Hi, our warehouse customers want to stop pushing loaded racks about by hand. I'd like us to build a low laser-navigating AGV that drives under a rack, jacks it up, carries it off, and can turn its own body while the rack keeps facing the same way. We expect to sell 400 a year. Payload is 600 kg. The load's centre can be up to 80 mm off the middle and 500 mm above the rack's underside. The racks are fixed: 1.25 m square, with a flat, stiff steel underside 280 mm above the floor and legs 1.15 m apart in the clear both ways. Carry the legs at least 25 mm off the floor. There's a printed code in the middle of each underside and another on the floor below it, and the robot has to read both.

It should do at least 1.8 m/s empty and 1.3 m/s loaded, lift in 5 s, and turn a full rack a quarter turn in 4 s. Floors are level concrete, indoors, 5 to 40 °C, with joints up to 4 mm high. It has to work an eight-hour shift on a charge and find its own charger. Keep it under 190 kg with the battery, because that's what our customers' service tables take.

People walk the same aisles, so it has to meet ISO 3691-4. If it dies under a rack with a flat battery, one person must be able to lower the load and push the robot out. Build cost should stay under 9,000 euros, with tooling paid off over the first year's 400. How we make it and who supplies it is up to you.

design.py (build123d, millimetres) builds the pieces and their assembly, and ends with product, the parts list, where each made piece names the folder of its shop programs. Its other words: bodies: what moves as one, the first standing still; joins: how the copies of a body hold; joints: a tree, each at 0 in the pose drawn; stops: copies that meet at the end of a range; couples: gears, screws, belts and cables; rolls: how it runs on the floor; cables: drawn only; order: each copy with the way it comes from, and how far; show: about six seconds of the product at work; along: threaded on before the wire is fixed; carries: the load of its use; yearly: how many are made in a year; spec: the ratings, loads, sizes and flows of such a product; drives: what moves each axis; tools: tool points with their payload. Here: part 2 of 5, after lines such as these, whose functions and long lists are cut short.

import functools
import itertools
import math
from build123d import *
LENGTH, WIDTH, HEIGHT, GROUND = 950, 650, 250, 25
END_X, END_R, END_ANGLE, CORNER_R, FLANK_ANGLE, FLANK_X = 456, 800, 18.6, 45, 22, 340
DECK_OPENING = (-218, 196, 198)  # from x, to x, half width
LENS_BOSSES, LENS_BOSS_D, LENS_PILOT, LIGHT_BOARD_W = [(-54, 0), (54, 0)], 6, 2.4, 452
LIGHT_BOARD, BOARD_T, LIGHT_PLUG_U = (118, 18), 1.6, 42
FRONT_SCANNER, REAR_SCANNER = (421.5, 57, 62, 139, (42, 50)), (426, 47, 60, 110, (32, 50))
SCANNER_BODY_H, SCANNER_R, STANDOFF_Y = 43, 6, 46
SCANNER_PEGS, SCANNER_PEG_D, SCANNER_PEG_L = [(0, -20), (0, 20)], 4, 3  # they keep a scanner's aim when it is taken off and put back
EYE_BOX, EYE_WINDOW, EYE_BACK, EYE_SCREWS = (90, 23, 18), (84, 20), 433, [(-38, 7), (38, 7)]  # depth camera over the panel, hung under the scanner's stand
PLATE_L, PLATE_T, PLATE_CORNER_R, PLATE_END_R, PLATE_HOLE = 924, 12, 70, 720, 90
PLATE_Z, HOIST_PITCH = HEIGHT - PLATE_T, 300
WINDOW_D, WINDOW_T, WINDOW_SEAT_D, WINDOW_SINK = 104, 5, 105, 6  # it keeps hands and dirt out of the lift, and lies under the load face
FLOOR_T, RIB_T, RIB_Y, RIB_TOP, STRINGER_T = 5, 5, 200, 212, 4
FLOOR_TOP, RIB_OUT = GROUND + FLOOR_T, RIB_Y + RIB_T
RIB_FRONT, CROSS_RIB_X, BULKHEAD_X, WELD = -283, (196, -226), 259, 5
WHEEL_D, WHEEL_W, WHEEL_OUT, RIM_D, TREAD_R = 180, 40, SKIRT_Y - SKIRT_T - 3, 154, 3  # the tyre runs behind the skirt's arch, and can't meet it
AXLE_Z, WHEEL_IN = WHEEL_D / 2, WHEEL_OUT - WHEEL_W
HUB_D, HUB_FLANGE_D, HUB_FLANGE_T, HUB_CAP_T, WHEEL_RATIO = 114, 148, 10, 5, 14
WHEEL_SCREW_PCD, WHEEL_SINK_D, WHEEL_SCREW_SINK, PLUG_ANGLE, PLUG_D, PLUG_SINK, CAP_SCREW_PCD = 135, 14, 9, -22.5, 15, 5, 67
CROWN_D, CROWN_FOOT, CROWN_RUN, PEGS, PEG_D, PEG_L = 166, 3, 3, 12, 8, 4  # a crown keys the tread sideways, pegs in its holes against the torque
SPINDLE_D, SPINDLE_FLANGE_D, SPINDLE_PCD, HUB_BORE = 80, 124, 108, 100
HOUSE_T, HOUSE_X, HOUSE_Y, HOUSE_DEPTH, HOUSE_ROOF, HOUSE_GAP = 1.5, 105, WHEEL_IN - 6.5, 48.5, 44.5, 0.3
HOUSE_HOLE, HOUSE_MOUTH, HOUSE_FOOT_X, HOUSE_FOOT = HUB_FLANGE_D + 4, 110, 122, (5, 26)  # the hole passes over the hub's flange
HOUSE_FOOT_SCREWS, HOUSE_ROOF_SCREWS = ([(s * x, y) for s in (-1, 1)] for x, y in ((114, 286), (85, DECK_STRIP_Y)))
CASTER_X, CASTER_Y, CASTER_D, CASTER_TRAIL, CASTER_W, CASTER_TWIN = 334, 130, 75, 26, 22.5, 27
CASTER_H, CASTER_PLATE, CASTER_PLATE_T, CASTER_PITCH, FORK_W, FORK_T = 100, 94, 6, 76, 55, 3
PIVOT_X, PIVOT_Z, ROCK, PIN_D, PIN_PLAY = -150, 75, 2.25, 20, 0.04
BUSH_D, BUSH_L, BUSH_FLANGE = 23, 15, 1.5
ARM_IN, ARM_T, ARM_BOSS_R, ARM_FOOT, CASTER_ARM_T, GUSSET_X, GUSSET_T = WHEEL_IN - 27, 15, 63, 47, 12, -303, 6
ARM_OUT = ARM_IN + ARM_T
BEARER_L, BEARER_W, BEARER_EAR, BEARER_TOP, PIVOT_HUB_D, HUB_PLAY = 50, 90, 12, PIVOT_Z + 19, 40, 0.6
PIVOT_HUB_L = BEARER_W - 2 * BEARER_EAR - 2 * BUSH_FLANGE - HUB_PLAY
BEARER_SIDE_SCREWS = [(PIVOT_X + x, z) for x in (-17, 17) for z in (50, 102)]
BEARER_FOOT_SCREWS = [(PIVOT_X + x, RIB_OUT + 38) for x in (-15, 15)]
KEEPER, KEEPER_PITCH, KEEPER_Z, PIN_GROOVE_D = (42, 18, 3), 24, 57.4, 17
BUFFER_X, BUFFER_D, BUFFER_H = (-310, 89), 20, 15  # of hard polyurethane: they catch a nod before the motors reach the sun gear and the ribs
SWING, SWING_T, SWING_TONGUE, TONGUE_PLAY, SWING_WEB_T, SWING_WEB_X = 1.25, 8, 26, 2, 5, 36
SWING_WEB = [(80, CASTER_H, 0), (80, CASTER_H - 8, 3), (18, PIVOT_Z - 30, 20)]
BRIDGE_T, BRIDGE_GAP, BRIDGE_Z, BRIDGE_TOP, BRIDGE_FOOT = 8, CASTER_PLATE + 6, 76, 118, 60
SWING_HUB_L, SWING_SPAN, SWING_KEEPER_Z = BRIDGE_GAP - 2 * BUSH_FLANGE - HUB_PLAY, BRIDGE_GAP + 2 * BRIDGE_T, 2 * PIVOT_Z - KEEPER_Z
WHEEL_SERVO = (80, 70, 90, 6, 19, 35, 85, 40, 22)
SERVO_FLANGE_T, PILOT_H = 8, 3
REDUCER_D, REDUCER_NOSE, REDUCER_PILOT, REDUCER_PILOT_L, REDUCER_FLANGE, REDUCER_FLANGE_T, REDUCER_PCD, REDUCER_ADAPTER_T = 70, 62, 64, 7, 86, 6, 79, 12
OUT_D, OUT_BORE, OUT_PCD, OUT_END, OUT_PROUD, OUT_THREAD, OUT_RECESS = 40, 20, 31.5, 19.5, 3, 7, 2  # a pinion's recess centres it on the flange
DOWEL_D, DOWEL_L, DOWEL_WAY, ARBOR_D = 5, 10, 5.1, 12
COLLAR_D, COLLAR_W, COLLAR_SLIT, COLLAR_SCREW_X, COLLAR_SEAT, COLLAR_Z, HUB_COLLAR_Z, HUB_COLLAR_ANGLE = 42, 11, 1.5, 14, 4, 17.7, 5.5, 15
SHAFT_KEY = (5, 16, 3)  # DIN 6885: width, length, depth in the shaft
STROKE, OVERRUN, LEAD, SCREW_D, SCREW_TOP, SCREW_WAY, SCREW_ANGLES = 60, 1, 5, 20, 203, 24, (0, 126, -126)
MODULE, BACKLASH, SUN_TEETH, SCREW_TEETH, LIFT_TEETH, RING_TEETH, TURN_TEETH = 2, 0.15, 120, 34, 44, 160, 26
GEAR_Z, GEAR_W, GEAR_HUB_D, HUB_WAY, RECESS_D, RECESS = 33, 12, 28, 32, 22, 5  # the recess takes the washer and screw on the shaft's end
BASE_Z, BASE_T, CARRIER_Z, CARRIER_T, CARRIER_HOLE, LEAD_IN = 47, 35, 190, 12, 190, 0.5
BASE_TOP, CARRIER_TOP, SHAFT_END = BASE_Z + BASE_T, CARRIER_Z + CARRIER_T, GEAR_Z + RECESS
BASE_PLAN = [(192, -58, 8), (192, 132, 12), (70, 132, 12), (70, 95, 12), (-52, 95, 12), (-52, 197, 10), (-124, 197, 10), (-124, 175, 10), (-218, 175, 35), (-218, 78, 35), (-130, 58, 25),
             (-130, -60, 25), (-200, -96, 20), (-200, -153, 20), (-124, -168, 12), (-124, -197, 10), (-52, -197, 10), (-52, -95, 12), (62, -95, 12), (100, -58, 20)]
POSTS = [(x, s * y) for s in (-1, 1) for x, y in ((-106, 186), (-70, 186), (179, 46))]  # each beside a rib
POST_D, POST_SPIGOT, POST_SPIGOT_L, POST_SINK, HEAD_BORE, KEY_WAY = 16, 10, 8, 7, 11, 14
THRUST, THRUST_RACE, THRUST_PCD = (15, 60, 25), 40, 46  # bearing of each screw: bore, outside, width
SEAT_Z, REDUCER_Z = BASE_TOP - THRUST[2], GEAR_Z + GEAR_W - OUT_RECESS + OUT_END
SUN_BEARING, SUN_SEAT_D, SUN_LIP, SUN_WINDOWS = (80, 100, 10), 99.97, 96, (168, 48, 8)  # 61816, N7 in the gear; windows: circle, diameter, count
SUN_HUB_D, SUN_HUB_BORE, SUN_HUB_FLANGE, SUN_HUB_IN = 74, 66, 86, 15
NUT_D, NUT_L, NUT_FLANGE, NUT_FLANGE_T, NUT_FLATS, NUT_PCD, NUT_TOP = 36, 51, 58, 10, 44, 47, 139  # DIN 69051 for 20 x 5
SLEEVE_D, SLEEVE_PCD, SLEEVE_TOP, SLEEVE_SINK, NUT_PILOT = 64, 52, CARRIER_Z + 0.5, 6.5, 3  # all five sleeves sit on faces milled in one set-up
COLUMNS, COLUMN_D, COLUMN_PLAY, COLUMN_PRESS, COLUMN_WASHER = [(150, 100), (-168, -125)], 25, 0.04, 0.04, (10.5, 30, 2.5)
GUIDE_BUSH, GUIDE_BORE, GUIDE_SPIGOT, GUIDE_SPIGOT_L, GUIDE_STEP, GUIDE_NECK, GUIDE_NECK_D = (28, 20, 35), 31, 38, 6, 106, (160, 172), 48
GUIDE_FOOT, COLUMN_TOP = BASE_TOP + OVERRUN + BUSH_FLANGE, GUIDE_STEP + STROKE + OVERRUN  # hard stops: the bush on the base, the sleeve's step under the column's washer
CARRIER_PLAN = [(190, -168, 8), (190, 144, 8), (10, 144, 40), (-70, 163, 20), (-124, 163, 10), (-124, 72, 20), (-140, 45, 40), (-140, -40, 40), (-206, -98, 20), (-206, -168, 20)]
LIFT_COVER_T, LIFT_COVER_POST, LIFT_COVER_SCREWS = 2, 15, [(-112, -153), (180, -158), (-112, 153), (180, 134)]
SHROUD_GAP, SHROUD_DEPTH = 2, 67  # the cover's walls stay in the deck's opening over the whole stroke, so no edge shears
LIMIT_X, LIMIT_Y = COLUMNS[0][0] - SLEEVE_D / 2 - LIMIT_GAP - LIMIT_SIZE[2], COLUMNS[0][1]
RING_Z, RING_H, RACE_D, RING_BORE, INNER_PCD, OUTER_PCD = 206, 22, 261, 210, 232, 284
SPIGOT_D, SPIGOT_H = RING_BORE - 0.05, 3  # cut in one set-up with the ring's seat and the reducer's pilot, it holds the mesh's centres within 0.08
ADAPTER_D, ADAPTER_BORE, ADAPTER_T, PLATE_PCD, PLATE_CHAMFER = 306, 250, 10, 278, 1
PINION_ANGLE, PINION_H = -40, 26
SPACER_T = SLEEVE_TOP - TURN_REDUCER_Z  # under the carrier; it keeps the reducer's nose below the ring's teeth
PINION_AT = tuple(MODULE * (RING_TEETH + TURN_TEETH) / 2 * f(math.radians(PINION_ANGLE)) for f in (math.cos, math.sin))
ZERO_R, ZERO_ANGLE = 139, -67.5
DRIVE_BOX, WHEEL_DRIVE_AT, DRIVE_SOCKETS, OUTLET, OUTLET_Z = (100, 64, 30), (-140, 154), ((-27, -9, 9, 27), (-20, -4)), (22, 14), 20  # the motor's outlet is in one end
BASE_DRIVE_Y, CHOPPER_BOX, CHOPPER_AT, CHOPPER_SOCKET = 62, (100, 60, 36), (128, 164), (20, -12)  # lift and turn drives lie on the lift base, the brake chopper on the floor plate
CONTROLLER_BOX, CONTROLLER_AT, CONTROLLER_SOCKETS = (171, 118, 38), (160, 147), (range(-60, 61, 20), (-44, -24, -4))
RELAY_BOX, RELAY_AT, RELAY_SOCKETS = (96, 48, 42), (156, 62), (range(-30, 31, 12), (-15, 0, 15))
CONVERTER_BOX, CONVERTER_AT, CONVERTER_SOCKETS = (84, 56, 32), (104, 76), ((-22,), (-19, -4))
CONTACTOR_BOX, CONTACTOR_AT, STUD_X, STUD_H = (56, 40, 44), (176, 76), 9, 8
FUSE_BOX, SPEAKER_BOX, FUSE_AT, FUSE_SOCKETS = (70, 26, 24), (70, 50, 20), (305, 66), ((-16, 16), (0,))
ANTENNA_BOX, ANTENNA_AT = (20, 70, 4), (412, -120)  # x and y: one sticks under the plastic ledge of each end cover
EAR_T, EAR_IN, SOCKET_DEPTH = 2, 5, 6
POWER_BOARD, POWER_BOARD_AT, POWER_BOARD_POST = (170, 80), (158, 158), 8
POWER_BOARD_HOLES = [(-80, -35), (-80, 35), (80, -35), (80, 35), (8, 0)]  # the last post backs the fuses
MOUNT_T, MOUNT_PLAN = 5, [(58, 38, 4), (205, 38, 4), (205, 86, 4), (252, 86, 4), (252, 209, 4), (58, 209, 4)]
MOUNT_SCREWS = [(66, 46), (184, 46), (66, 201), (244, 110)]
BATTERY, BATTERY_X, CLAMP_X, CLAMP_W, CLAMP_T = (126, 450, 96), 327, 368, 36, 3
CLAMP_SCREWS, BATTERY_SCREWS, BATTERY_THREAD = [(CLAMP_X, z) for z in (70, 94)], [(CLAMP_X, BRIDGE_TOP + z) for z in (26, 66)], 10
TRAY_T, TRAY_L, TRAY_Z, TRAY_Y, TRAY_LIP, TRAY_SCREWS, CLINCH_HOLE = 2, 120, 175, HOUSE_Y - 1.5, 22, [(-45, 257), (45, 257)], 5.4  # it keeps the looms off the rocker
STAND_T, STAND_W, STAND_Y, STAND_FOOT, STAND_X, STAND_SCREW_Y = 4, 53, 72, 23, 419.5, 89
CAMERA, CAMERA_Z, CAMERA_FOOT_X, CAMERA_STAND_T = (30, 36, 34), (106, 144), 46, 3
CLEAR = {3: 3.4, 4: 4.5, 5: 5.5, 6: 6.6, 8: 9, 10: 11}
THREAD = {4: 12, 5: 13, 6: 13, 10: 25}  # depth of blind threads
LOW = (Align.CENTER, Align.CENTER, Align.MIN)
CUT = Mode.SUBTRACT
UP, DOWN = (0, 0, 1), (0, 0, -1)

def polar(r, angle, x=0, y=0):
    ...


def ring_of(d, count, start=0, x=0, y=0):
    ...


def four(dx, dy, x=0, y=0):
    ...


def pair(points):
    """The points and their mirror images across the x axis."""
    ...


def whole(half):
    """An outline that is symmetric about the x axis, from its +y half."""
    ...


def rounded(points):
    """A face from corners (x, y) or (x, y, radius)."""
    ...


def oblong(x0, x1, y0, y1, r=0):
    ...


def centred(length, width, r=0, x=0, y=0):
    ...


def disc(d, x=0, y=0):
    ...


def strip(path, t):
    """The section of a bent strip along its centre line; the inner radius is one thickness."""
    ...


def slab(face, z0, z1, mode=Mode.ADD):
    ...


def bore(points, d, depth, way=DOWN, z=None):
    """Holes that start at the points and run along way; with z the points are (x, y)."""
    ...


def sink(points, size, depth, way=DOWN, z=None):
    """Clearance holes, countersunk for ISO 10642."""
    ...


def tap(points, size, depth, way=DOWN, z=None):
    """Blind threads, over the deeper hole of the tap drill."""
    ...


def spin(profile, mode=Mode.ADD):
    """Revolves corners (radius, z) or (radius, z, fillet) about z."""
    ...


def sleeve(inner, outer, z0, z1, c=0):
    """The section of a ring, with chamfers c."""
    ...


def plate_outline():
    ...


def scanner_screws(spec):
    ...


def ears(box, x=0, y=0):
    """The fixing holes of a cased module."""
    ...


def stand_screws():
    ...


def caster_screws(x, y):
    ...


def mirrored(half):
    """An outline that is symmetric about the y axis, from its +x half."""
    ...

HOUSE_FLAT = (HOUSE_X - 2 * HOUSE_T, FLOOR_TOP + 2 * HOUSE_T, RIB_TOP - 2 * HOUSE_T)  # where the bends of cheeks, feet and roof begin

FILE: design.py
HOUSE_CHEEK = [(HOUSE_FLAT[1], 2 * HOUSE_T), (HOUSE_FLAT[2] - 1, 2 * HOUSE_T), (HOUSE_FLAT[2] - 1, 3 * HOUSE_T), (RIB_TOP - HOUSE_T - HOUSE_GAP, 3 * HOUSE_T),
               (RIB_TOP - HOUSE_T - HOUSE_GAP, HOUSE_ROOF), (HOUSE_FLAT[2] - 3, HOUSE_DEPTH), (HOUSE_FLAT[1], HOUSE_DEPTH)]  # height and depth


def house_back():
    x, _, top = HOUSE_FLAT
    return oblong(-x, x, FLOOR_TOP + HOUSE_GAP, top) - disc(HOUSE_HOLE, 0, AXLE_Z) - oblong(-HOUSE_MOUTH / 2, HOUSE_MOUTH / 2, 0, AXLE_Z)


def make_wheel_house():
    """x along the robot, y up, z outward: a back wall, two cheeks with feet, and a roof that laps them."""
    t, (flat, low, top) = HOUSE_T, HOUSE_FLAT
    cheek, roof, foot = HOUSE_X - t / 2, RIB_TOP - t / 2, FLOOR_TOP + t / 2
    with BuildPart() as house:
        slab(house_back(), 0, t)
        for s in (-1, 1):
            extrude(Plane.XZ.offset(-low) * strip([(s * (flat - t), t / 2), (s * cheek, t / 2), (s * cheek, 3 * t)], t), top - 1 - low, dir=(0, 1, 0))
            extrude(Plane.YZ.offset(s * HOUSE_X) * rounded(HOUSE_CHEEK), t, dir=(-s, 0, 0))
            slab(strip([(s * cheek, low + t), (s * cheek, foot), (s * HOUSE_FOOT_X, foot)], t), *HOUSE_FOOT)
        extrude(Plane.YZ.offset(1 - flat) * strip([(top - t, t / 2), (roof, t / 2), (roof, 4 * t)], t), 2 * (flat - 1), dir=(1, 0, 0))
        extrude(Plane.XZ.offset(-RIB_TOP) * oblong(-HOUSE_X, HOUSE_X, 3 * t, HOUSE_ROOF), t, dir=(0, -1, 0))
        bore([(x, FLOOR_TOP, y - HOUSE_Y) for x, y in HOUSE_FOOT_SCREWS], CLINCH_HOLE, t, (0, 1, 0))
        bore([(x, RIB_TOP, y - HOUSE_Y) for x, y in HOUSE_ROOF_SCREWS], CLEAR[4], t, (0, -1, 0))
    return house.part


# ---------------------------------------------------------------- rockers, swing axle, wheels, casters

def buffer_gap_z(x):
    """The rocker's lower edge over a buffer, which it meets after ROCK degrees."""
    reach, drop = abs(x - PIVOT_X) + BUFFER_D / 2, PIVOT_Z - FLOOR_TOP - BUFFER_H
    return PIVOT_Z - drop * math.cos(math.radians(ROCK)) + reach * math.sin(math.radians(ROCK))


def spindle_screws():
    return ring_of(SPINDLE_PCD, 8, 22.5)


def servo_screws(servo):
    return ring_of(servo[2], 4, 45)


def make_rocker_arm():
    """x along the robot, y up."""
    (front, rear), tail = (buffer_gap_z(x) for x in BUFFER_X), BUFFER_X[1] + BUFFER_D / 2 + 3
    with BuildPart() as arm:
        under = [(-FLANK_X, 84, 6), (BUFFER_X[0] - 16, front, 6), (PIVOT_X - 50, front, 30), (PIVOT_X - 25, ARM_FOOT, 30), (0, ARM_FOOT), (30, rear), (tail, rear, 2)]
        slab(rounded([(-FLANK_X, CASTER_H), *under, (tail, 78, 8), (30, 118), (-30, 124), (PIVOT_X, 111, 60), (-250, CASTER_H)]), 0, ARM_T)
        slab(disc(2 * ARM_BOSS_R, 0, AXLE_Z), 0, ARM_T)
        bore([(PIVOT_X, PIVOT_Z)], PIVOT_HUB_D + 0.4, ARM_T, UP, 0)
        bore([(0, AXLE_Z)], WHEEL_SERVO[1], ARM_T, UP, 0)
        bore([(x, y + AXLE_Z) for x, y in spindle_screws()], CLEAR[6], ARM_T, UP, 0)
        bore([(x, y + AXLE_Z) for x, y in servo_screws(WHEEL_SERVO)], 6, ARM_T, UP, 0)
    return arm.part


def make_caster_arm():
    x0, x1, y = -CASTER_X - CASTER_PLATE / 2 - 3, -CASTER_X + CASTER_PLATE / 2, CASTER_Y - CASTER_PLATE / 2 - 3
    with BuildPart() as arm:
        slab(rounded([(x0, y, 8), (x1, y, 6), (x1, RIB_OUT + 12, 15), (-255, ARM_IN - 7, 10), (-255, ARM_OUT), (-FLANK_X, ARM_OUT), (x0, 185, 20)]), 0, CASTER_ARM_T)
        bore([(-CASTER_X, CASTER_Y)], 50, CASTER_ARM_T, UP, 0)
        bore(caster_screws(-CASTER_X, CASTER_Y), 8, CASTER_ARM_T, UP, 0)
    return arm.part


def make_rocker_gusset():
    with BuildPart() as gusset:
        slab(rounded([(0, 0), (-55, 0), (-55, -6), (-6, -28), (0, -28)]), 0, GUSSET_T)
    return gusset.part


def pivot_hub(length):
    with BuildPart() as hub:
        spin(sleeve(BUSH_D, PIVOT_HUB_D, -length / 2, length / 2, 1))
    return hub.part


def make_rocker_hub():
    return pivot_hub(PIVOT_HUB_L)


def make_swing_hub():
    return pivot_hub(SWING_HUB_L)


def make_swing_plate():
    """x along the robot from the casters' axes."""
    side, end, tongue = CASTER_PLATE / 2, CASTER_Y + CASTER_PLATE / 2 + 3, SWING_TONGUE / 2
    with BuildPart() as plate:
        slab(rounded(whole([(-x, y, r) for x, y, r in mirrored([(side, end, 8), (tongue, end, 8), (tongue, RIB_OUT + 1, 1)])])), 0, SWING_T)
        bore(pair(caster_screws(0, CASTER_Y)), 8, SWING_T, UP, 0)
    return plate.part


def make_swing_web():
    """x across the robot, y up."""
    with BuildPart() as web:
        slab(rounded(mirrored(SWING_WEB)), 0, SWING_WEB_T)
        bore([(0, PIVOT_Z)], PIVOT_HUB_D + 0.4, SWING_WEB_T, UP, 0)
    return web.part


BEARER_SECTION = [(0, WELD + 2), (WELD + 2, 0),  # this chamfer clears the rib's weld
                  (BEARER_W, 0, 1), (BEARER_W, BEARER_TOP - FLOOR_TOP, 3), (BEARER_W - BEARER_EAR, BEARER_TOP - FLOOR_TOP, 3), (BEARER_W - BEARER_EAR, BEARER_EAR, 4), (BEARER_EAR, BEARER_EAR, 4), (BEARER_EAR, 80, 3), (0, 80, 1)]
BEARER_THREADS = [([(0, z - FLOOR_TOP, x - PIVOT_X) for x, z in BEARER_SIDE_SCREWS], 6, (1, 0, 0)), ([(y - RIB_OUT, 0, x - PIVOT_X) for x, y in BEARER_FOOT_SCREWS], 6, (0, 1, 0)),
                  ([(BEARER_W, KEEPER_Z - FLOOR_TOP, s * KEEPER_PITCH / 2) for s in (-1, 1)], 5, (-1, 0, 0))]


def make_rocker_bearer():
    """x outward from the rib, y up, z along the robot."""
    with BuildPart() as bearer:
        slab(rounded(BEARER_SECTION), -BEARER_L / 2, BEARER_L / 2)
        bore([(0, PIVOT_Z - FLOOR_TOP, 0)], PIN_D, BEARER_W, (1, 0, 0))
        for points, size, way in BEARER_THREADS:
            bore(points, size, BEARER_EAR + 1, way)
    return bearer.part


def pin_groove(span):
    return (span - 0.1, span + KEEPER[2] + 0.2)


def pin_profile(span):
    """A pivot pin through lugs that are span wide, with the keeper's groove beyond them."""
    r, end, groove = (PIN_D - PIN_PLAY) / 2, span + 8, pin_groove(span)
    return [(0, 0.3), (r - 1, 0.3), (r, 1.3), (r, groove[0]), *((PIN_GROOVE_D / 2, z) for z in groove), (r, groove[1]), (r, end - 0.8), (r - 0.8, end), (0, end)]


def turned(profile):
    with BuildPart() as piece:
        spin(profile)
    return piece.part


def make_rocker_pin():
    return turned(pin_profile(BEARER_W))


def make_swing_pin():
    return turned(pin_profile(SWING_SPAN))


def make_pin_keeper():
    with BuildPart() as keeper:
        slab(centred(*KEEPER[:2], 2), 0, KEEPER[2])
        bore([(s * KEEPER_PITCH / 2, 0) for s in (-1, 1)], CLEAR[5], KEEPER[2], UP, 0)
    return keeper.part


def bush(bore_d, outer, length, flange):
    """Rolled, with a flange on z = 0."""
    return turned([(bore_d / 2, -length), (outer / 2 - 0.3, -length), (outer / 2, 0.6 - length), (outer / 2, 0), (flange / 2, 0), (flange / 2, BUSH_FLANGE), (bore_d / 2, BUSH_FLANGE, 1)])


def make_buffer():
    return turned([(0, -FLOOR_T), (3, -FLOOR_T), (3, 0), (BUFFER_D / 2, 0), (BUFFER_D / 2, BUFFER_H), (0, BUFFER_H)])


def servo_section(servo):
    return centred(servo[0], servo[0], 5) - [Rot(0, 0, a) * oblong(servo[2] / 2 - servo[3] - 0.5, servo[0], -servo[3] - 0.5, servo[3] + 0.5, servo[3]) for a in (45, 135, 225, 315)]


def stator(servo):
    """The flange's face is z = 0, the shaft points up, the sockets to +y."""
    size, pilot, _, screw, shaft, _, long, _, _ = servo
    with BuildPart() as case:
        slab(servo_section(servo), -long, -SERVO_FLANGE_T)
        slab(centred(size, size, 5), -SERVO_FLANGE_T, 0)
        slab(disc(pilot - 0.03), 0, PILOT_H)
        slab(oblong(-11, 11, size / 2 - 1, size / 2 + 11, 2), 3 - long, 23 - long)  # power socket
        bore([(0, 0)], 0.55 * size + 1, long - 20, z=-12)
        bore([(0, 0)], shaft + 0.06, long + PILOT_H, z=PILOT_H)
        bore(servo_screws(servo), CLEAR[screw], SERVO_FLANGE_T, z=0)
    return case.part


def rotor(servo):
    size, _, _, _, shaft, out, long, brake, _ = servo
    r, magnet, back = shaft / 2, 0.275 * size, -long - brake
    return turned([(0, back - 6), (10, back - 6), (10, back - 3), (5, back - 3), (5, -long - 9), (magnet, -long - 9), (magnet, -long - 5), (r, -long - 5), (r, 8.2 - long), (magnet, 8.2 - long), (magnet, -12.2), (r, -12.2), (r, out - 0.5), (r - 0.5, out), (0, out)])


def brake(servo):
    size, long, length = servo[0], servo[6], servo[7]
    with BuildPart() as case:
        slab(servo_section(servo), -long - length, -long)
        bore([(0, 0)], 0.55 * size + 2, 9.3, z=-long)
        bore([(0, 0)], 11, length, z=-long)
    return case.part


def encoder(servo):
    size, top, length = servo[0], -servo[6] - servo[7], servo[8]
    with BuildPart() as cap:
        spin([(0, top - length), (0.44 * size, top - length, 4), (0.44 * size, top), (12, top), (12, top - 7), (0, top - 7)])
        slab(oblong(-8, 8, 0.4 * size, size / 2 + 8, 2), top - 15, top - 1)  # signal socket
    return cap.part


HUB_AT = WHEEL_IN - ARM_OUT  # the hub reducer's pieces have z = 0 on the rocker's outer face
HUB_END = HUB_AT + WHEEL_W - HUB_CAP_T


def clamp_screw_at(z):
    return (COLLAR_SCREW_X, COLLAR_SEAT, z)


def slit_collar(z):
    """The slit and the screw's seat of a clamp collar round a motor shaft; z is its middle."""
    slab(oblong(0, COLLAR_D, -COLLAR_SLIT / 2, COLLAR_SLIT / 2), z - COLLAR_W / 2, z + COLLAR_W / 2, CUT)
    bore([clamp_screw_at(z)], 7.6, COLLAR_D, (0, 1, 0))
    bore([clamp_screw_at(z)], CLEAR[4], COLLAR_SEAT, (0, -1, 0))
    bore([clamp_screw_at(z)], 4, COLLAR_D, (0, -1, 0))


def make_hub_spindle():
    with BuildPart() as spindle:
        spin([(17.05, HUB_AT), (COLLAR_D / 2 + 1, HUB_AT), (COLLAR_D / 2 + 1, -PILOT_H), (WHEEL_SERVO[1] / 2 - 0.015, -PILOT_H), (WHEEL_SERVO[1] / 2 - 0.015, 0), (SPINDLE_FLANGE_D / 2, 0), (SPINDLE_FLANGE_D / 2, HUB_AT - 1, 1), (SPINDLE_D / 2, HUB_AT - 1), (SPINDLE_D / 2, HUB_END - 7), (34, HUB_END - 7), (34, HUB_AT + 4), (17.05, HUB_AT + 4)])
        bore(spindle_screws(), 6, HUB_AT - 1, UP, 0)
        bore([(*polar(COLLAR_SCREW_X, HUB_COLLAR_ANGLE), HUB_COLLAR_Z)], 8, SPINDLE_FLANGE_D, (*polar(1, HUB_COLLAR_ANGLE + 90), 0))  # for the collar's screw
    return spindle.part


def make_hub_sun():
    r, seat = WHEEL_SERVO[4] / 2, WHEEL_SERVO[5] - ARM_T + 0.5
    low, high = HUB_COLLAR_Z - COLLAR_W / 2, HUB_COLLAR_Z + COLLAR_W / 2
    with BuildPart() as shaft:
        spin([(r, low + 0.5), (r + 0.5, low), (COLLAR_D / 2, low), (COLLAR_D / 2, high), (17, high), (17, seat + 3), (8, seat + 3), (8, HUB_END - 7), (0, HUB_END - 7), (0, seat), (r, seat)])
        slit_collar(HUB_COLLAR_Z)
    return shaft.part


def wheel_screws():
    return ring_of(WHEEL_SCREW_PCD, 8)


def wheel_plugs():
    return ring_of(WHEEL_SCREW_PCD, 2, PLUG_ANGLE)


def make_hub_housing():
    with BuildPart() as hub:
        spin([(HUB_BORE / 2, HUB_AT), (HUB_FLANGE_D / 2, HUB_AT), (HUB_FLANGE_D / 2, HUB_AT + HUB_FLANGE_T), (HUB_D / 2 - 0.02, HUB_AT + HUB_FLANGE_T), (HUB_D / 2 - 0.02, HUB_END, 0.8), (0, HUB_END), (0, HUB_END - 6.5), (HUB_BORE / 2 - 3, HUB_END - 6.5), (HUB_BORE / 2 - 3, HUB_AT + 27), (HUB_BORE / 2, HUB_AT + 27)])
        bore(wheel_screws(), 8, HUB_FLANGE_T, UP, HUB_AT)
        bore(ring_of(CAP_SCREW_PCD, 6), 4, 6.5, z=HUB_END)
    return hub.part


def ball_ring(bore_d, outer_d, width, inner, rows=2):
    """One ring of a ball bearing; the inner one carries the balls."""
    mid, ball = (bore_d + outer_d) / 4, 0.24 * (outer_d - bore_d)
    with BuildPart() as ring:
        spin(sleeve(bore_d, 2 * mid - 0.6 * ball, 0, width, 0.4) if inner else sleeve(2 * mid + 0.6 * ball, outer_d, 0, width, 0.4))
        with Locations(*((0, 0, (k + 0.5) * width / rows) for k in range(rows))):
            Torus(mid, ball / 2 + (0 if inner else 0.03), mode=Mode.ADD if inner else CUT)
    return ring.part


def lip_seal(shaft, outer, width):
    a, b = shaft / 2, outer / 2
    return turned([(a + 1, 0), (b, 0), (b, width), (b - 2, width), (b - 2, 2), (a + 3, 2), (a + 3, width - 1), (a, width - 1), (a, width - 2), (a + 1, width - 3)])


RIM_SHOULDER = [(RIM_D / 2, 0), (RIM_D / 2, CROWN_FOOT), (CROWN_D / 2, CROWN_FOOT + CROWN_RUN)]
RIM_OUTSIDE = [*RIM_SHOULDER, *((r, WHEEL_W - z) for r, z in reversed(RIM_SHOULDER))]
RIM_INSIDE = [(HUB_D / 2 + 0.5, WHEEL_W), (HUB_D / 2, WHEEL_W - 0.5), (HUB_D / 2, HUB_FLANGE_T + 0.8), (HUB_D / 2 + 0.8, HUB_FLANGE_T), (HUB_FLANGE_D / 2 + 0.3, HUB_FLANGE_T), (HUB_FLANGE_D / 2 + 0.3, 0)]


PEG_HOLES = [((x, y, WHEEL_W / 2), (-2 * x / CROWN_D, -2 * y / CROWN_D, 0)) for x, y in ring_of(CROWN_D, PEGS, 180 / PEGS)]


def make_wheel_rim():
    with BuildPart() as rim:
        spin(RIM_OUTSIDE + RIM_INSIDE)
        bore(wheel_screws(), CLEAR[8], WHEEL_W - HUB_FLANGE_T, z=WHEEL_W)
        bore(wheel_screws(), WHEEL_SINK_D, WHEEL_SCREW_SINK, z=WHEEL_W)
        bore(wheel_plugs(), 8, WHEEL_W - HUB_FLANGE_T, z=WHEEL_W)  # jacking threads
        bore(wheel_plugs(), PLUG_D, PLUG_SINK, z=WHEEL_W)
        for point, way in PEG_HOLES:
            bore([point], PEG_D, PEG_L, way)
    return rim.part


def make_tread():
    with BuildPart() as tread:
        spin([(WHEEL_D / 2, 0, TREAD_R), (WHEEL_D / 2, WHEEL_W, TREAD_R), *reversed(RIM_OUTSIDE)])
        with Locations(*(Plane(point, z_dir=way).location for point, way in PEG_HOLES)):
            Cylinder(PEG_D / 2, 2 * PEG_L)
    return tread.part


def make_hub_cap():
    with BuildPart() as cap:
        slab(disc(HUB_D - 0.8), 0, HUB_CAP_T)
        sink(ring_of(CAP_SCREW_PCD, 6), 4, HUB_CAP_T, z=HUB_CAP_T)
    return cap.part


CASTER_UNDER, FORK_TOP = CASTER_H - CASTER_PLATE_T, CASTER_D + 7  # a caster's pieces have z = 0 on the floor


def make_caster_plate():
    with BuildPart() as plate:
        slab(centred(CASTER_PLATE, CASTER_PLATE, 9), CASTER_UNDER, CASTER_H)
        spin([(0, FORK_TOP + 1), (30, FORK_TOP + 1), (30, FORK_TOP + 6), (26, FORK_TOP + 6), (26, CASTER_UNDER), (0, CASTER_UNDER)])  # inner race
        bore(caster_screws(0, 0), CLEAR[8], CASTER_PLATE_T, z=CASTER_H)
    return plate.part


def make_caster_fork():
    """The axle trails toward +x."""
    r = CASTER_D / 2
    with BuildPart() as fork:
        spin([(0, FORK_TOP - 4), (39, FORK_TOP - 4), (39, CASTER_UNDER - 1, 2), (26.1, CASTER_UNDER - 1), (26.1, FORK_TOP + 6.1), (30.1, FORK_TOP + 6.1), (30.1, FORK_TOP + 0.95), (0, FORK_TOP + 0.95)])
        cheek = rounded([(-23, FORK_TOP - 3), (CASTER_TRAIL - 6, r - 18, 14), (CASTER_TRAIL + 22, r - 8, 14), (23, FORK_TOP - 3)]) + disc(31, CASTER_TRAIL, r)
        for s in (-1, 1):
            extrude(Plane.XZ.offset(s * FORK_W / 2) * cheek, FORK_T, dir=(0, -s, 0))
        with Locations(Plane((CASTER_TRAIL, 0, r), z_dir=(0, 1, 0))):
            Cylinder(6, FORK_W)
            Cylinder(9, CASTER_TWIN - CASTER_W - 0.2)
            for s in (-1, 1):
                with Locations((0, 0, s * (FORK_W + CASTER_TWIN + CASTER_W + 0.2) / 4)):
                    Cylinder(9, (FORK_W - CASTER_TWIN - CASTER_W - 0.2) / 2)
    return fork.part


def make_caster_wheel():
    h, r = CASTER_W / 2, CASTER_D / 2
    return turned([(6.03, -h), (r, -h, h), (r, h, h), (6.03, h)])


# ---------------------------------------------------------------- lift

def gear_face(teeth):
    """Involute spur gear, 20 degrees, with a tooth on +x."""
    pitch, pressure = MODULE * teeth / 2, math.radians(20)
    base, tip, root = pitch * math.cos(pressure), pitch + MODULE, pitch - 1.25 * MODULE
    involute = lambda a: math.tan(a) - a
    half = lambda r: math.degrees((math.pi * MODULE / 2 - BACKLASH) / (2 * pitch) + involute(pressure) - involute(math.acos(min(base / r, 1))))
    foot, edges = root + 0.35 * MODULE, []
    radii = (foot, (foot + tip) / 2, tip)
    for k in range(teeth):
        a, step = 360 * k / teeth, 360 / teeth
        rise, fall = [polar(r, a - half(r)) for r in radii], [polar(r, a + half(r)) for r in radii[::-1]]
        edges += [Edge.make_three_point_arc(*rise), Edge.make_line(rise[2], fall[0]), Edge.make_three_point_arc(*fall), Edge.make_three_point_arc(fall[2], polar(root, a + step / 2), polar(foot, a + step - half(foot)))]
    return Face(Wire(edges))


def keyway_reach(bore_d, key):
    return bore_d / 2 + key[0] - key[2] + 0.3


def in_mesh(teeth, mate_teeth, mate_turn, bearing):
    """The turn at which a gear meshes with its mate, from which it lies in the direction bearing."""
    return bearing + 180 + (180 - (mate_turn - bearing) * mate_teeth) % 360 / teeth


def gear_blank(teeth, width, bore_d, recess, length):
    """The recess is at z = 0; the hub's end, at length, meets the thrust bearing."""
    r, tip, hub = bore_d / 2, MODULE * (teeth + 2) / 2, GEAR_HUB_D / 2
    return [(RECESS_D / 2, 0), (tip, 0), (tip, width), (hub, width), (hub, length), (r + LEAD_IN, length), (r, length - LEAD_IN), (r, recess), (RECESS_D / 2, recess)]


def gear(teeth, width, bore_d, recess, length, key):
    """Teeth from z = 0 to width, cut in a turned blank, with a keyway on +x."""
    with BuildPart() as wheel:
        spin(gear_blank(teeth, width, bore_d, recess, length))
        slab(disc(MODULE * (teeth + 6)) - gear_face(teeth), 0, width, CUT)
        slab(oblong(0, keyway_reach(bore_d, key), -key[0] / 2, key[0] / 2), 0, length, CUT)
    return wheel.part


SCREW_GEAR = (SCREW_TEETH, GEAR_W, THRUST[0], RECESS, SEAT_Z - GEAR_Z, SHAFT_KEY)
OUT_SCREWS, DOWEL_AT = ring_of(OUT_PCD, 4, 45), (OUT_PCD / 2, 0)


def make_screw_gear():
    return gear(*SCREW_GEAR)


def pinion_blank(teeth, width):
    """The recess for the reducer's flange is at z = 0; the hole takes the hobbing arbor."""
    tip = MODULE * (teeth + 2) / 2
    return [(OUT_D / 2 + LEAD_IN, 0), (tip, 0), (tip, width), (ARBOR_D / 2, width), (ARBOR_D / 2, OUT_RECESS), (OUT_D / 2, OUT_RECESS), (OUT_D / 2, LEAD_IN)]


def pinion(teeth, width):
    with BuildPart() as wheel:
        spin(pinion_blank(teeth, width))
        slab(disc(MODULE * (teeth + 6)) - gear_face(teeth), 0, width, CUT)
        sink(OUT_SCREWS, 5, width, z=width)
        bore([DOWEL_AT], DOWEL_WAY, width, z=width)
    return wheel.part


def make_lift_pinion():
    return pinion(LIFT_TEETH, GEAR_W)


def make_turn_pinion():
    return pinion(TURN_TEETH, PINION_H)


SUN_TIP, SUN_HOLES = MODULE * (SUN_TEETH + 2) / 2, ring_of(SUN_WINDOWS[0], SUN_WINDOWS[2])
SUN_INSIDE = [(SUN_SEAT_D / 2 + LEAD_IN, 0), (SUN_SEAT_D / 2, LEAD_IN), (SUN_SEAT_D / 2, SUN_BEARING[2]), (SUN_LIP / 2, SUN_BEARING[2]), (SUN_LIP / 2, GEAR_W)]


def make_sun_gear():
    with BuildPart() as wheel:
        slab(gear_face(SUN_TEETH), 0, GEAR_W)
        spin([(0, 0), *SUN_INSIDE, (0, GEAR_W)], CUT)
        bore(SUN_HOLES, SUN_WINDOWS[1], GEAR_W, UP, 0)
    return wheel.part


SUN_HUB_ENDS, SUN_JOURNAL, SUN_PLUG = (GROUND + 1, BASE_Z + SUN_HUB_IN), SUN_BEARING[0] / 2 + 0.01, SUN_HUB_D / 2 + 0.025
SUN_HUB_LOWER = [(SUN_HUB_D / 2 - 1, SUN_HUB_ENDS[0]), (SUN_HUB_D / 2, SUN_HUB_ENDS[0] + 1), (SUN_HUB_D / 2, FLOOR_TOP + 1), (SUN_HUB_FLANGE / 2, FLOOR_TOP + 1)]
SUN_HUB_UPPER = [(SUN_PLUG - 1, SUN_HUB_ENDS[1]), (SUN_PLUG, SUN_HUB_ENDS[1] - 1), (SUN_PLUG, BASE_Z), (SUN_JOURNAL - LEAD_IN, BASE_Z), (SUN_JOURNAL, BASE_Z - 2), (SUN_JOURNAL, GEAR_Z), (SUN_HUB_FLANGE / 2, GEAR_Z)]

def make_sun_hub():
    return turned([(SUN_HUB_BORE / 2, SUN_HUB_ENDS[0]), *SUN_HUB_LOWER, *reversed(SUN_HUB_UPPER), (SUN_HUB_BORE / 2, SUN_HUB_ENDS[1])])


def key_shape(key):
    """Lies along z, its underside on x = 0."""
    return Solid.extrude(Plane.YZ * centred(key[0], key[1], key[0] / 2), (key[0], 0, 0))


def parallel_key(key):
    with BuildPart() as bar:
        with BuildSketch():
            SlotOverall(key[1], key[0])
        extrude(amount=key[0])
        chamfer(bar.faces().sort_by(Axis.Z)[0].edges() + bar.faces().sort_by(Axis.Z)[-1].edges(), 0.3)
    return bar.part


def reducer_screws(x, y):
    return ring_of(REDUCER_PCD, 8, 22.5, x, y)


def reducer_case(length, servo):
    """The face that it is mounted by is z = 0; the motor bolts on below."""
    back, nose, pilot = OUT_END - length, OUT_END - OUT_PROUD, REDUCER_PILOT / 2 - 0.015
    body = back + REDUCER_ADAPTER_T
    with BuildPart() as case:
        spin([(OUT_D / 2 + 0.05, nose), (OUT_D / 2 + 0.05, 10), (26, 10), (26, body), (REDUCER_D / 2, body), (REDUCER_D / 2, -REDUCER_FLANGE_T), (REDUCER_FLANGE / 2, -REDUCER_FLANGE_T), (REDUCER_FLANGE / 2, 0),
              (pilot, 0), (pilot, REDUCER_PILOT_L - 1), (REDUCER_NOSE / 2, REDUCER_PILOT_L), (REDUCER_NOSE / 2, nose)])
        slab(centred(servo[0], servo[0], 5) - disc(40), back, body)
        bore([(0, 0)], servo[1], PILOT_H + 0.5, UP, back)
        bore(servo_screws(servo), servo[3], REDUCER_ADAPTER_T, UP, back)
        bore(reducer_screws(0, 0), 4, REDUCER_FLANGE_T, z=0)
        bore([clamp_screw_at(back + COLLAR_Z)], 8, REDUCER_D, (0, 1, 0))  # for the collar's screw
    return case.part


def reducer_input(length, servo):
    back, r = OUT_END - length, servo[4] / 2
    seat, low, high = back + servo[5] + 0.3, back + COLLAR_Z - COLLAR_W / 2, back + COLLAR_Z + COLLAR_W / 2
    with BuildPart() as shaft:
        spin([(r, low + 0.5), (r + 0.5, low), (COLLAR_D / 2, low), (COLLAR_D / 2, high), (13, high), (13, seat + 1), (6, seat + 1), (6, -14.2), (0, -14.2), (0, seat), (r, seat)])
        slit_collar(back + COLLAR_Z)
    return shaft.part


def make_reducer_output():
    """The planet carrier, with its flange."""
    r = OUT_D / 2 - 0.015
    with BuildPart() as flange:
        spin([(0, -14), (25.95, -14), (25.95, 9.9), (r, 9.9), (r, OUT_END - 0.3), (r - 0.3, OUT_END), (OUT_BORE / 2, OUT_END), (OUT_BORE / 2, OUT_END - 4), (0, OUT_END - 4)])
        bore(OUT_SCREWS, 5, OUT_THREAD, z=OUT_END)
        bore([DOWEL_AT], DOWEL_D, DOWEL_L / 2, z=OUT_END)
    return flange.part


def make_reducer_spacer():
    with BuildPart() as ring:
        slab(disc(REDUCER_FLANGE + 2) - disc(REDUCER_PILOT + 1), 0, SPACER_T)
        bore(reducer_screws(0, 0), CLEAR[4], SPACER_T, UP, 0)
    return ring.part


SCREW_AXES = [polar(MODULE * (SUN_TEETH + SCREW_TEETH) / 2, a) for a in SCREW_ANGLES]
LIFT_MOTOR_AT = polar(MODULE * (SCREW_TEETH + LIFT_TEETH) / 2, 180, *SCREW_AXES[1])
THRUST_SCREWS = [p for axis, a in zip(SCREW_AXES, SCREW_ANGLES) for p in ring_of(THRUST_PCD, 3, a, *axis)]
SLEEVE_SCREWS = [p for axis, a in zip(SCREW_AXES + COLUMNS, (*SCREW_ANGLES, 0, 0)) for p in ring_of(SLEEVE_PCD, 4, a + 45, *axis)]
LIMIT_FOOT_SCREWS, CAMERA_SCREWS = [(LIMIT_X - 26, LIMIT_Y + y) for y in (-6, 6)], pair([(CAMERA_FOOT_X, 10)])
BASE_DRIVE_SCREWS = pair(ears(DRIVE_BOX, 0, BASE_DRIVE_Y))
BASE_BORES = [  # from the top down: places, diameter, the face that it starts from, its floor
    (SCREW_AXES, THRUST[1], BASE_TOP, SEAT_Z), (COLUMNS, COLUMN_D, BASE_TOP, SEAT_Z), ([LIFT_MOTOR_AT], REDUCER_PILOT, REDUCER_Z, BASE_Z), ([(0, 0)], SUN_HUB_D, BASE_TOP, BASE_Z)]


def seat(points, d, depth, way=DOWN, z=None):
    """Bores with a lead-in."""
    bore(points, d, depth, way, z)
    with Locations(*(Plane((*p, z), z_dir=way).location for p in points)):
        Cone(d / 2 + LEAD_IN, d / 2, LEAD_IN, align=LOW, mode=CUT)


def make_lift_base():
    with BuildPart() as base:
        slab(rounded(BASE_PLAN), BASE_Z, BASE_TOP)
        bore([LIFT_MOTOR_AT], REDUCER_FLANGE + 2, BASE_TOP - REDUCER_Z, z=BASE_TOP)
        for points, d, top, floor in BASE_BORES:
            seat(points, d, top - floor, z=top)
        bore(SCREW_AXES, HUB_WAY, BASE_T, z=BASE_TOP)
        bore(COLUMNS, CLEAR[10], BASE_T, z=BASE_TOP)
        bore(THRUST_SCREWS, 6, SEAT_Z - BASE_Z, z=SEAT_Z)
        sink(reducer_screws(*LIFT_MOTOR_AT), 4, REDUCER_Z - BASE_Z, UP, BASE_Z)
        bore(POSTS, CLEAR[6], BASE_T, z=BASE_TOP)
        bore(POSTS, HEAD_BORE, POST_SINK, z=BASE_TOP)
        seat(POSTS, POST_SPIGOT, POST_SPIGOT_L + 2, UP, BASE_Z)
        tap(LIMIT_FOOT_SCREWS + CAMERA_SCREWS + BASE_DRIVE_SCREWS, 4, THREAD[4], z=BASE_TOP)
    return base.part


POST_TOP, POST_PLUG = BASE_Z + POST_SPIGOT_L, POST_SPIGOT / 2 + 0.02
POST_OUTSIDE = [(POST_PLUG - LEAD_IN, POST_TOP), (POST_PLUG, POST_TOP - LEAD_IN), (POST_PLUG, BASE_Z), (POST_D / 2, BASE_Z), (POST_D / 2, FLOOR_TOP)]


def make_base_post():
    return turned([(CLEAR[6] / 2, POST_TOP), *POST_OUTSIDE, (CLEAR[6] / 2, FLOOR_TOP)])


def make_thrust_outer():
    with BuildPart() as ring:
        add(ball_ring(THRUST[0], THRUST_RACE, THRUST[2], False))
        spin([(THRUST_RACE / 2 - 1, 0), (THRUST[1] / 2 - 0.6, 0), (THRUST[1] / 2, 0.6), (THRUST[1] / 2, THRUST[2]), (THRUST_RACE / 2 - 1, THRUST[2])])
        bore(ring_of(THRUST_PCD, 3), CLEAR[6], THRUST[2], UP, 0)
    return ring.part


SHAFT_KEY_AT = (THRUST[0] / 2 - SHAFT_KEY[2], 0, (SHAFT_END + SEAT_Z) / 2)
NUT_SCREWS = [polar(NUT_PCD / 2, a) for a in (0, 45, 135, 180, 225, 315)]


def make_ball_screw():
    r, journal, end = SCREW_D / 2, THRUST[0] / 2 - 0.005, SHAFT_END + 0.5
    tracks = [p for z in range(BASE_TOP + 3, SCREW_TOP - 4, LEAD) for p in ((r, z), (r - 1.2, z + 1.5), (r, z + 3))]  # ball track
    with BuildPart() as screw:
        spin([(0, end), (journal - 0.5, end), (journal, end + 0.5), (journal, BASE_TOP), (r, BASE_TOP), *tracks, (r, SCREW_TOP - 1), (r - 1, SCREW_TOP), (0, SCREW_TOP)])
        add(Pos(SHAFT_KEY_AT) * key_shape(SHAFT_KEY), mode=CUT)
        bore([(0, 0)], 6, 14, UP, end)
    return screw.part


def make_ball_nut():
    with BuildPart() as nut:
        spin(sleeve(SCREW_D + 0.1, NUT_D, NUT_TOP - NUT_L, NUT_TOP - 1, 0.5))
        slab((disc(NUT_FLANGE - 0.04) & centred(NUT_FLANGE + 2, NUT_FLATS)) - disc(SCREW_D + 0.1), NUT_TOP - NUT_FLANGE_T, NUT_TOP)
        bore(NUT_SCREWS, CLEAR[6], NUT_FLANGE_T, z=NUT_TOP)
    return nut.part


NUT_SLEEVE_FOOT = NUT_TOP - NUT_PILOT
NUT_SLEEVE_INSIDE = [(NUT_FLANGE / 2 + LEAD_IN, NUT_SLEEVE_FOOT), (NUT_FLANGE / 2, NUT_SLEEVE_FOOT + LEAD_IN), (NUT_FLANGE / 2, NUT_TOP), (SCREW_WAY / 2, NUT_TOP)]


def make_nut_sleeve():
    """It floats under the carrier in its screws' holes, and is tightened last, where the ball screw has set it."""
    with BuildPart() as piece:
        spin([*NUT_SLEEVE_INSIDE, (SCREW_WAY / 2, SLEEVE_TOP), (SLEEVE_D / 2, SLEEVE_TOP), (SLEEVE_D / 2, NUT_SLEEVE_FOOT)])
        tap(NUT_SCREWS, 6, THREAD[6], UP, NUT_TOP)
        tap(ring_of(SLEEVE_PCD, 4, 45), 6, THREAD[6], z=SLEEVE_TOP)
    return piece.part


COLUMN_RUN, COLUMN_PLUG = (COLUMN_D - COLUMN_PLAY) / 2, (COLUMN_D + COLUMN_PRESS) / 2
COLUMN_OUTSIDE = [(COLUMN_RUN - 1, COLUMN_TOP), (COLUMN_RUN, COLUMN_TOP - 1), (COLUMN_RUN, BASE_TOP - 1), (COLUMN_PLUG, BASE_TOP - 1), (COLUMN_PLUG, SEAT_Z + 1), (COLUMN_PLUG - 1, SEAT_Z)]


def make_guide_column():
    with BuildPart() as column:
        spin([(0, COLUMN_TOP), *COLUMN_OUTSIDE, (0, SEAT_Z)])
        tap([(0, 0)], 10, THREAD[10], UP, SEAT_Z)
        tap([(0, 0)], 10, THREAD[10], z=COLUMN_TOP)
    return column.part


GUIDE_TOP, GUIDE_PLUG = SLEEVE_TOP + GUIDE_SPIGOT_L, GUIDE_SPIGOT / 2 - 0.015
GUIDE_HEAD = [(GUIDE_PLUG - LEAD_IN, GUIDE_TOP), (GUIDE_PLUG, GUIDE_TOP - LEAD_IN), (GUIDE_PLUG, SLEEVE_TOP), (SLEEVE_D / 2, SLEEVE_TOP)]
GUIDE_SEAT = [(GUIDE_BUSH[0] / 2 + 1, GUIDE_FOOT), (GUIDE_BUSH[0] / 2, GUIDE_FOOT + 1), (GUIDE_BUSH[0] / 2, GUIDE_STEP)]


def make_guide_sleeve():
    with BuildPart() as piece:
        spin([*GUIDE_HEAD, (SLEEVE_D / 2, GUIDE_FOOT), *GUIDE_SEAT, (GUIDE_BORE / 2, GUIDE_STEP), (GUIDE_BORE / 2, GUIDE_TOP)])
        spin(sleeve(GUIDE_NECK_D, SLEEVE_D + 2, *GUIDE_NECK), CUT)
        tap(ring_of(SLEEVE_PCD, 4, 45), 6, THREAD[6], z=SLEEVE_TOP)
    return piece.part


def ring_screws(pcd, start=0):
    return ring_of(pcd, 8, start)


def carrier_outline():
    """Two notches let a key reach the screws of the rear posts."""
    return rounded(CARRIER_PLAN) - [centred(3 * KEY_WAY, KEY_WAY, KEY_WAY / 2, x + KEY_WAY, y) for x, y in POSTS if x > 0]


def make_carrier():
    face, top = SLEEVE_TOP - CARRIER_Z, CARRIER_T + SPIGOT_H
    with BuildPart() as carrier:
        slab(carrier_outline(), 0, CARRIER_T)
        spin([(0, CARRIER_T), (SPIGOT_D / 2, CARRIER_T), (SPIGOT_D / 2, top - LEAD_IN), (SPIGOT_D / 2 - LEAD_IN, top), (0, top)])
        bore([(0, 0)], CARRIER_HOLE, top, UP, 0)
        bore(SCREW_AXES + COLUMNS, SLEEVE_D + 2, face, UP, 0)
        bore(SCREW_AXES, SCREW_WAY, CARRIER_T, UP, 0)
        seat(COLUMNS, GUIDE_SPIGOT, CARRIER_T, UP, face)
        bore(SLEEVE_SCREWS, CLEAR[6], CARRIER_T, UP, 0)
        bore(SLEEVE_SCREWS, HEAD_BORE, SLEEVE_SINK, z=CARRIER_T)
        bore([PINION_AT], REDUCER_FLANGE + 3, face, UP, 0)
        seat([PINION_AT], REDUCER_PILOT, CARRIER_T, UP, face)
        sink(reducer_screws(*PINION_AT), 4, CARRIER_T, z=CARRIER_T)
        bore(ring_screws(INNER_PCD, 22.5) + [polar(ZERO_R, ZERO_ANGLE)], 8, CARRIER_T, UP, 0)
        bore(LIFT_COVER_SCREWS, 4, CARRIER_T, UP, 0)
    return carrier.part


SHROUD_FLAT = [edge - math.copysign(SHROUD_GAP + 2 * LIFT_COVER_T, edge) for edge in (*DECK_OPENING[:2], -DECK_OPENING[2], DECK_OPENING[2])]  # the top, between its bends
SHROUD_WALLS = [(turn, reach, low + 1, high - 1) for x0, x1, y0, y1 in [SHROUD_FLAT] for turn, reach, low, high in ((90, y1, -x1, -x0), (270, y1, x0, x1), (0, x1, y0, y1), (180, -x0, y0, y1))]


def lift_cover_top():
    with BuildSketch() as flat:
        add(oblong(*SHROUD_FLAT))
        add(disc(MODULE * (RING_TEETH + 2) + 6) + disc(MODULE * (TURN_TEETH + 2) + 6, *PINION_AT), mode=CUT)
        fillet(flat.vertices().filter_by(lambda v: math.dist((v.X, v.Y), PINION_AT) < 35 and math.hypot(v.X, v.Y) < 170), 3)
        with Locations(*LIFT_COVER_SCREWS):
            Circle(CLEAR[4] / 2, mode=CUT)
    return flat.sketch


def make_lift_cover():
    """A box, open below; its walls are the lift's shroud."""
    t, top = LIFT_COVER_T, lift_cover_top()
    with BuildPart() as cover:
        slab(top, 0, t)
        for turn, reach, low, high in SHROUD_WALLS:
            section = strip([(reach - 2, t / 2), (reach + 1.5 * t, t / 2), (reach + 1.5 * t, t - SHROUD_DEPTH)], t)
            extrude(Rot(0, 0, turn) * (Plane.XZ.offset(-low) * section), high - low, dir=(*polar(1, turn + 90), 0))
    return cover.part


# ---------------------------------------------------------------- turntable

RACE_Z = (CARRIER_TOP + RING_Z + RING_H) / 2


def make_slewing_inner():
    with BuildPart() as ring:
        spin(sleeve(RING_BORE, RACE_D - 1, CARRIER_TOP, CARRIER_TOP + RING_H, LEAD_IN))
        with Locations((0, 0, RACE_Z)):
            Torus(RACE_D / 2, 5)  # the balls
        bore(ring_screws(INNER_PCD, 22.5), CLEAR[8], RING_H, UP, CARRIER_TOP)
        bore(ring_screws(INNER_PCD, 22.5), 14, 8.5, z=CARRIER_TOP + RING_H)
    return ring.part


def make_slewing_outer():
    with BuildPart() as ring:
        slab(gear_face(RING_TEETH), RING_Z, RING_Z + RING_H)
        bore([(0, 0)], RACE_D + 1, RING_H, UP, RING_Z)
        with Locations((0, 0, RACE_Z)):
            Torus(RACE_D / 2, 5.03, mode=CUT)
        bore(ring_screws(OUTER_PCD), 8, 16, z=RING_Z + RING_H)
        bore([polar(ZERO_R, ZERO_ANGLE)], 4, 10, UP, RING_Z)  # takes the zero flag
    return ring.part


def make_adapter_ring():
    with BuildPart() as ring:
        slab(disc(ADAPTER_D) - disc(ADAPTER_BORE), 0, ADAPTER_T)
        sink(ring_screws(OUTER_PCD), 8, ADAPTER_T, z=ADAPTER_T)
        bore(ring_screws(PLATE_PCD, 22.5), 8, ADAPTER_T, UP, 0)
    return ring.part


def make_load_plate():
    with BuildPart() as plate:
        slab(plate_outline(), 0, PLATE_T)
        bore([(0, 0)], PLATE_HOLE, PLATE_T, UP, 0)  # for the upward camera
        bore([(0, 0)], WINDOW_SEAT_D, WINDOW_SINK, z=PLATE_T)
        chamfer(plate.faces().sort_by(Axis.Z)[-1].edges(), PLATE_CHAMFER)
        sink(ring_screws(PLATE_PCD, 22.5), 8, PLATE_T, z=PLATE_T)
        bore(four(HOIST_PITCH, HOIST_PITCH), 10, PLATE_T, UP, 0)  # M10, for the eye bolts that hoist the robot
    return plate.part


def make_camera_window():
    with BuildPart() as window:
        slab(disc(WINDOW_D), 0, WINDOW_T)
    return window.part


# ---------------------------------------------------------------- electrics

def module(box, fins=0, sockets=((), ()), size=None):
    """A cased unit on a base with fixing ears; keyed sockets are sunk in its top, in columns and rows."""
    long, wide, high = box
    with BuildPart() as case:
        slab(centred(long, wide, 3), 0, EAR_T)
        slab(centred(long - 4 * EAR_IN, wide, 2), EAR_T, high)
        for k in range(fins):
            slab(centred(3, 0.4 * wide, 0, (k - (fins - 1) / 2) * 7, 0.3 * wide + 0.5), high - 4, high, CUT)
        for x, y in itertools.product(*sockets):
            slab(centred(*size, 1, x, y) - centred(2, 2, 0, x, y + size[1] / 2), high - SOCKET_DEPTH, high, CUT)
        bore(ears(box), CLEAR[4], EAR_T, UP, 0)
    return case.part


def make_servo_drive():
    with BuildPart() as drive:
        add(module(DRIVE_BOX, 10, DRIVE_SOCKETS, (14, 10)))
        extrude(Plane.YZ.offset(2 * EAR_IN - DRIVE_BOX[0] / 2) * centred(*OUTLET, 1, 0, OUTLET_Z), SOCKET_DEPTH, dir=(1, 0, 0), mode=CUT)
    return drive.part


def make_brake_chopper():
    return module(CHOPPER_BOX, 10, [[v] for v in CHOPPER_SOCKET], OUTLET)


def make_controller():
    return module(CONTROLLER_BOX, 19, CONTROLLER_SOCKETS, (13, 11))


def make_safety_relay():
    return module(RELAY_BOX, 0, RELAY_SOCKETS, (9, 9))


def make_converter():
    return module(CONVERTER_BOX, 8, CONVERTER_SOCKETS, (14, 10))


def make_contactor():
    top = CONTACTOR_BOX[2] - STUD_H
    with BuildPart() as contactor:
        slab(centred(*CONTACTOR_BOX[:2], 8), 0, EAR_T)
        spin([(0, EAR_T), (18, EAR_T), (18, top, 2), (0, top)])
        for s in (-1, 1):
            slab(disc(6, s * STUD_X), top, CONTACTOR_BOX[2])
        bore(ears(CONTACTOR_BOX), CLEAR[4], EAR_T, UP, 0)
    return contactor.part


def make_contactor_cover():
    """A chamber for each stud, open toward its lead."""
    with BuildPart() as cover:
        slab(oblong(-2 * STUD_X, 2 * STUD_X, -8, 14, 3), 0, STUD_H + 4)
        for s in (-1, 1):
            slab(oblong(s * STUD_X - 7, s * STUD_X + 7, -6, 20, 2), 0, STUD_H + 2, CUT)
    return cover.part


def make_main_fuse():
    return module(FUSE_BOX, 0, FUSE_SOCKETS, (12, 14))


def make_speaker():
    with BuildPart() as speaker:
        add(module(SPEAKER_BOX))
        spin([(0, SPEAKER_BOX[2] - 5), (7, SPEAKER_BOX[2] - 7), (22, SPEAKER_BOX[2]), (0, SPEAKER_BOX[2])], CUT)
    return speaker.part


def make_antenna():
    with BuildPart() as antenna:
        slab(centred(*ANTENNA_BOX[:2], 3), -ANTENNA_BOX[2], 0)
    return antenna.part


def board_screws():
    return [(POWER_BOARD_AT[0] - u, POWER_BOARD_AT[1] + v) for u, v in POWER_BOARD_HOLES]


def mounting_plate(threads):
    """x along the robot, y up; countersunk on the face that looks outward."""
    face, sizes = threads
    with BuildPart() as plate:
        slab(rounded(MOUNT_PLAN), 0, MOUNT_T)
        sink(MOUNT_SCREWS, 4, MOUNT_T, *((DOWN, MOUNT_T) if face > 0 else (UP, 0)))
        for size, points in sizes.items():
            bore(points, size, MOUNT_T, UP, 0)
    return plate.part


CONTROL_SCREWS = ears(CONTROLLER_BOX, *CONTROLLER_AT) + ears(RELAY_BOX, *RELAY_AT)
POWER_SCREWS = ears(CONVERTER_BOX, *CONVERTER_AT) + ears(CONTACTOR_BOX, *CONTACTOR_AT)


def make_control_plate():
    return mounting_plate((1, {4: CONTROL_SCREWS}))


def make_power_plate():
    return mounting_plate((-1, {4: POWER_SCREWS, 3: board_screws()}))


def circuit_board(size, holes, hole_d):
    with BuildPart() as board:
        slab(centred(*size), 0, BOARD_T)
        bore(holes, hole_d, BOARD_T, UP, 0)
    return board.part


def make_power_board():
    return circuit_board(POWER_BOARD, POWER_BOARD_HOLES, 3.2)


def make_light_board():
    return circuit_board(LIGHT_BOARD, LENS_BOSSES, 3.2)


def battery_holes(s):
    return [(x - BATTERY_X, s * BATTERY[1] / 2, z - BRIDGE_TOP) for x, z in BATTERY_SCREWS]


def make_battery():
    long, wide, high = BATTERY
    with BuildPart() as pack:
        slab(centred(long, wide, 8), 0, high)
        fillet(pack.faces().sort_by(Axis.Z)[-1].edges(), 4)
        for y in (-110, 110):  # grips
            slab(centred(70, 26, 8, 0, y), high - 14, high, CUT)
        extrude(Plane.XZ.offset(-wide / 2) * centred(44, 18, 3, -36, high - 16), 8, dir=(0, -1, 0), mode=CUT)  # power and signal socket
        for s in (-1, 1):
            bore(battery_holes(s), 6, BATTERY_THREAD, (0, -s, 0))
    return pack.part


def bracket(path, t, width, holes):
    """A strip bent along path, in x and y; holes: (points, diameter, way into the metal)."""
    with BuildPart() as piece:
        slab(strip(path, t), -width / 2, width / 2)
        for points, d, way in holes:
            bore(points, d, t, way)
    return piece.part


def stand_path(height):
    y, low, high = STAND_Y + STAND_T / 2, STAND_T / 2, height - FLOOR_TOP - STAND_T / 2
    return [(-y - STAND_FOOT, low), (-y, low), (-y, high), (y, high), (y, low), (y + STAND_FOOT, low)]


def stand_holes(spec):
    x, top = spec[0] - STAND_X, spec[3] - FLOOR_TOP
    eye = [([(y, top, EYE_BACK + out - STAND_X) for y, out in EYE_SCREWS], CLEAR[3], (0, -1, 0))] if spec is FRONT_SCANNER else []
    return [*eye, ([(b, 0, a - STAND_X) for a, b in stand_screws()], CLEAR[4], (0, 1, 0)), ([(b, top, x + a) for a, b in scanner_screws(spec)], 3, (0, -1, 0)),
            ([(s * STANDOFF_Y, top, x) for s in (-1, 1)], 4, (0, -1, 0)), ([(0, top, x)], 24, (0, -1, 0))]


def stand_pegs(spec):
    return [(b, spec[3] - FLOOR_TOP, spec[0] - STAND_X + a) for a, b in SCANNER_PEGS]


def scanner_stand(spec):
    """x across the robot, y up, z outward along it."""
    return bracket(stand_path(spec[3]), STAND_T, STAND_W, [*stand_holes(spec), (stand_pegs(spec), SCANNER_PEG_D, (0, -1, 0))])


def make_front_stand():
    return scanner_stand(FRONT_SCANNER)


def make_rear_stand():
    return scanner_stand(REAR_SCANNER)


CLAMP_LEGS, CLAMP_STEP = (BATTERY[1] / 2 + CLAMP_T / 2, RIB_OUT + CLAMP_T / 2), BRIDGE_TOP - 5.5
CLAMP_PATH = [(CLAMP_LEGS[0], BATTERY_SCREWS[1][1] + 10), (CLAMP_LEGS[0], CLAMP_STEP), (CLAMP_LEGS[1], CLAMP_STEP), (CLAMP_LEGS[1], CLAMP_SCREWS[0][1] - 10)]
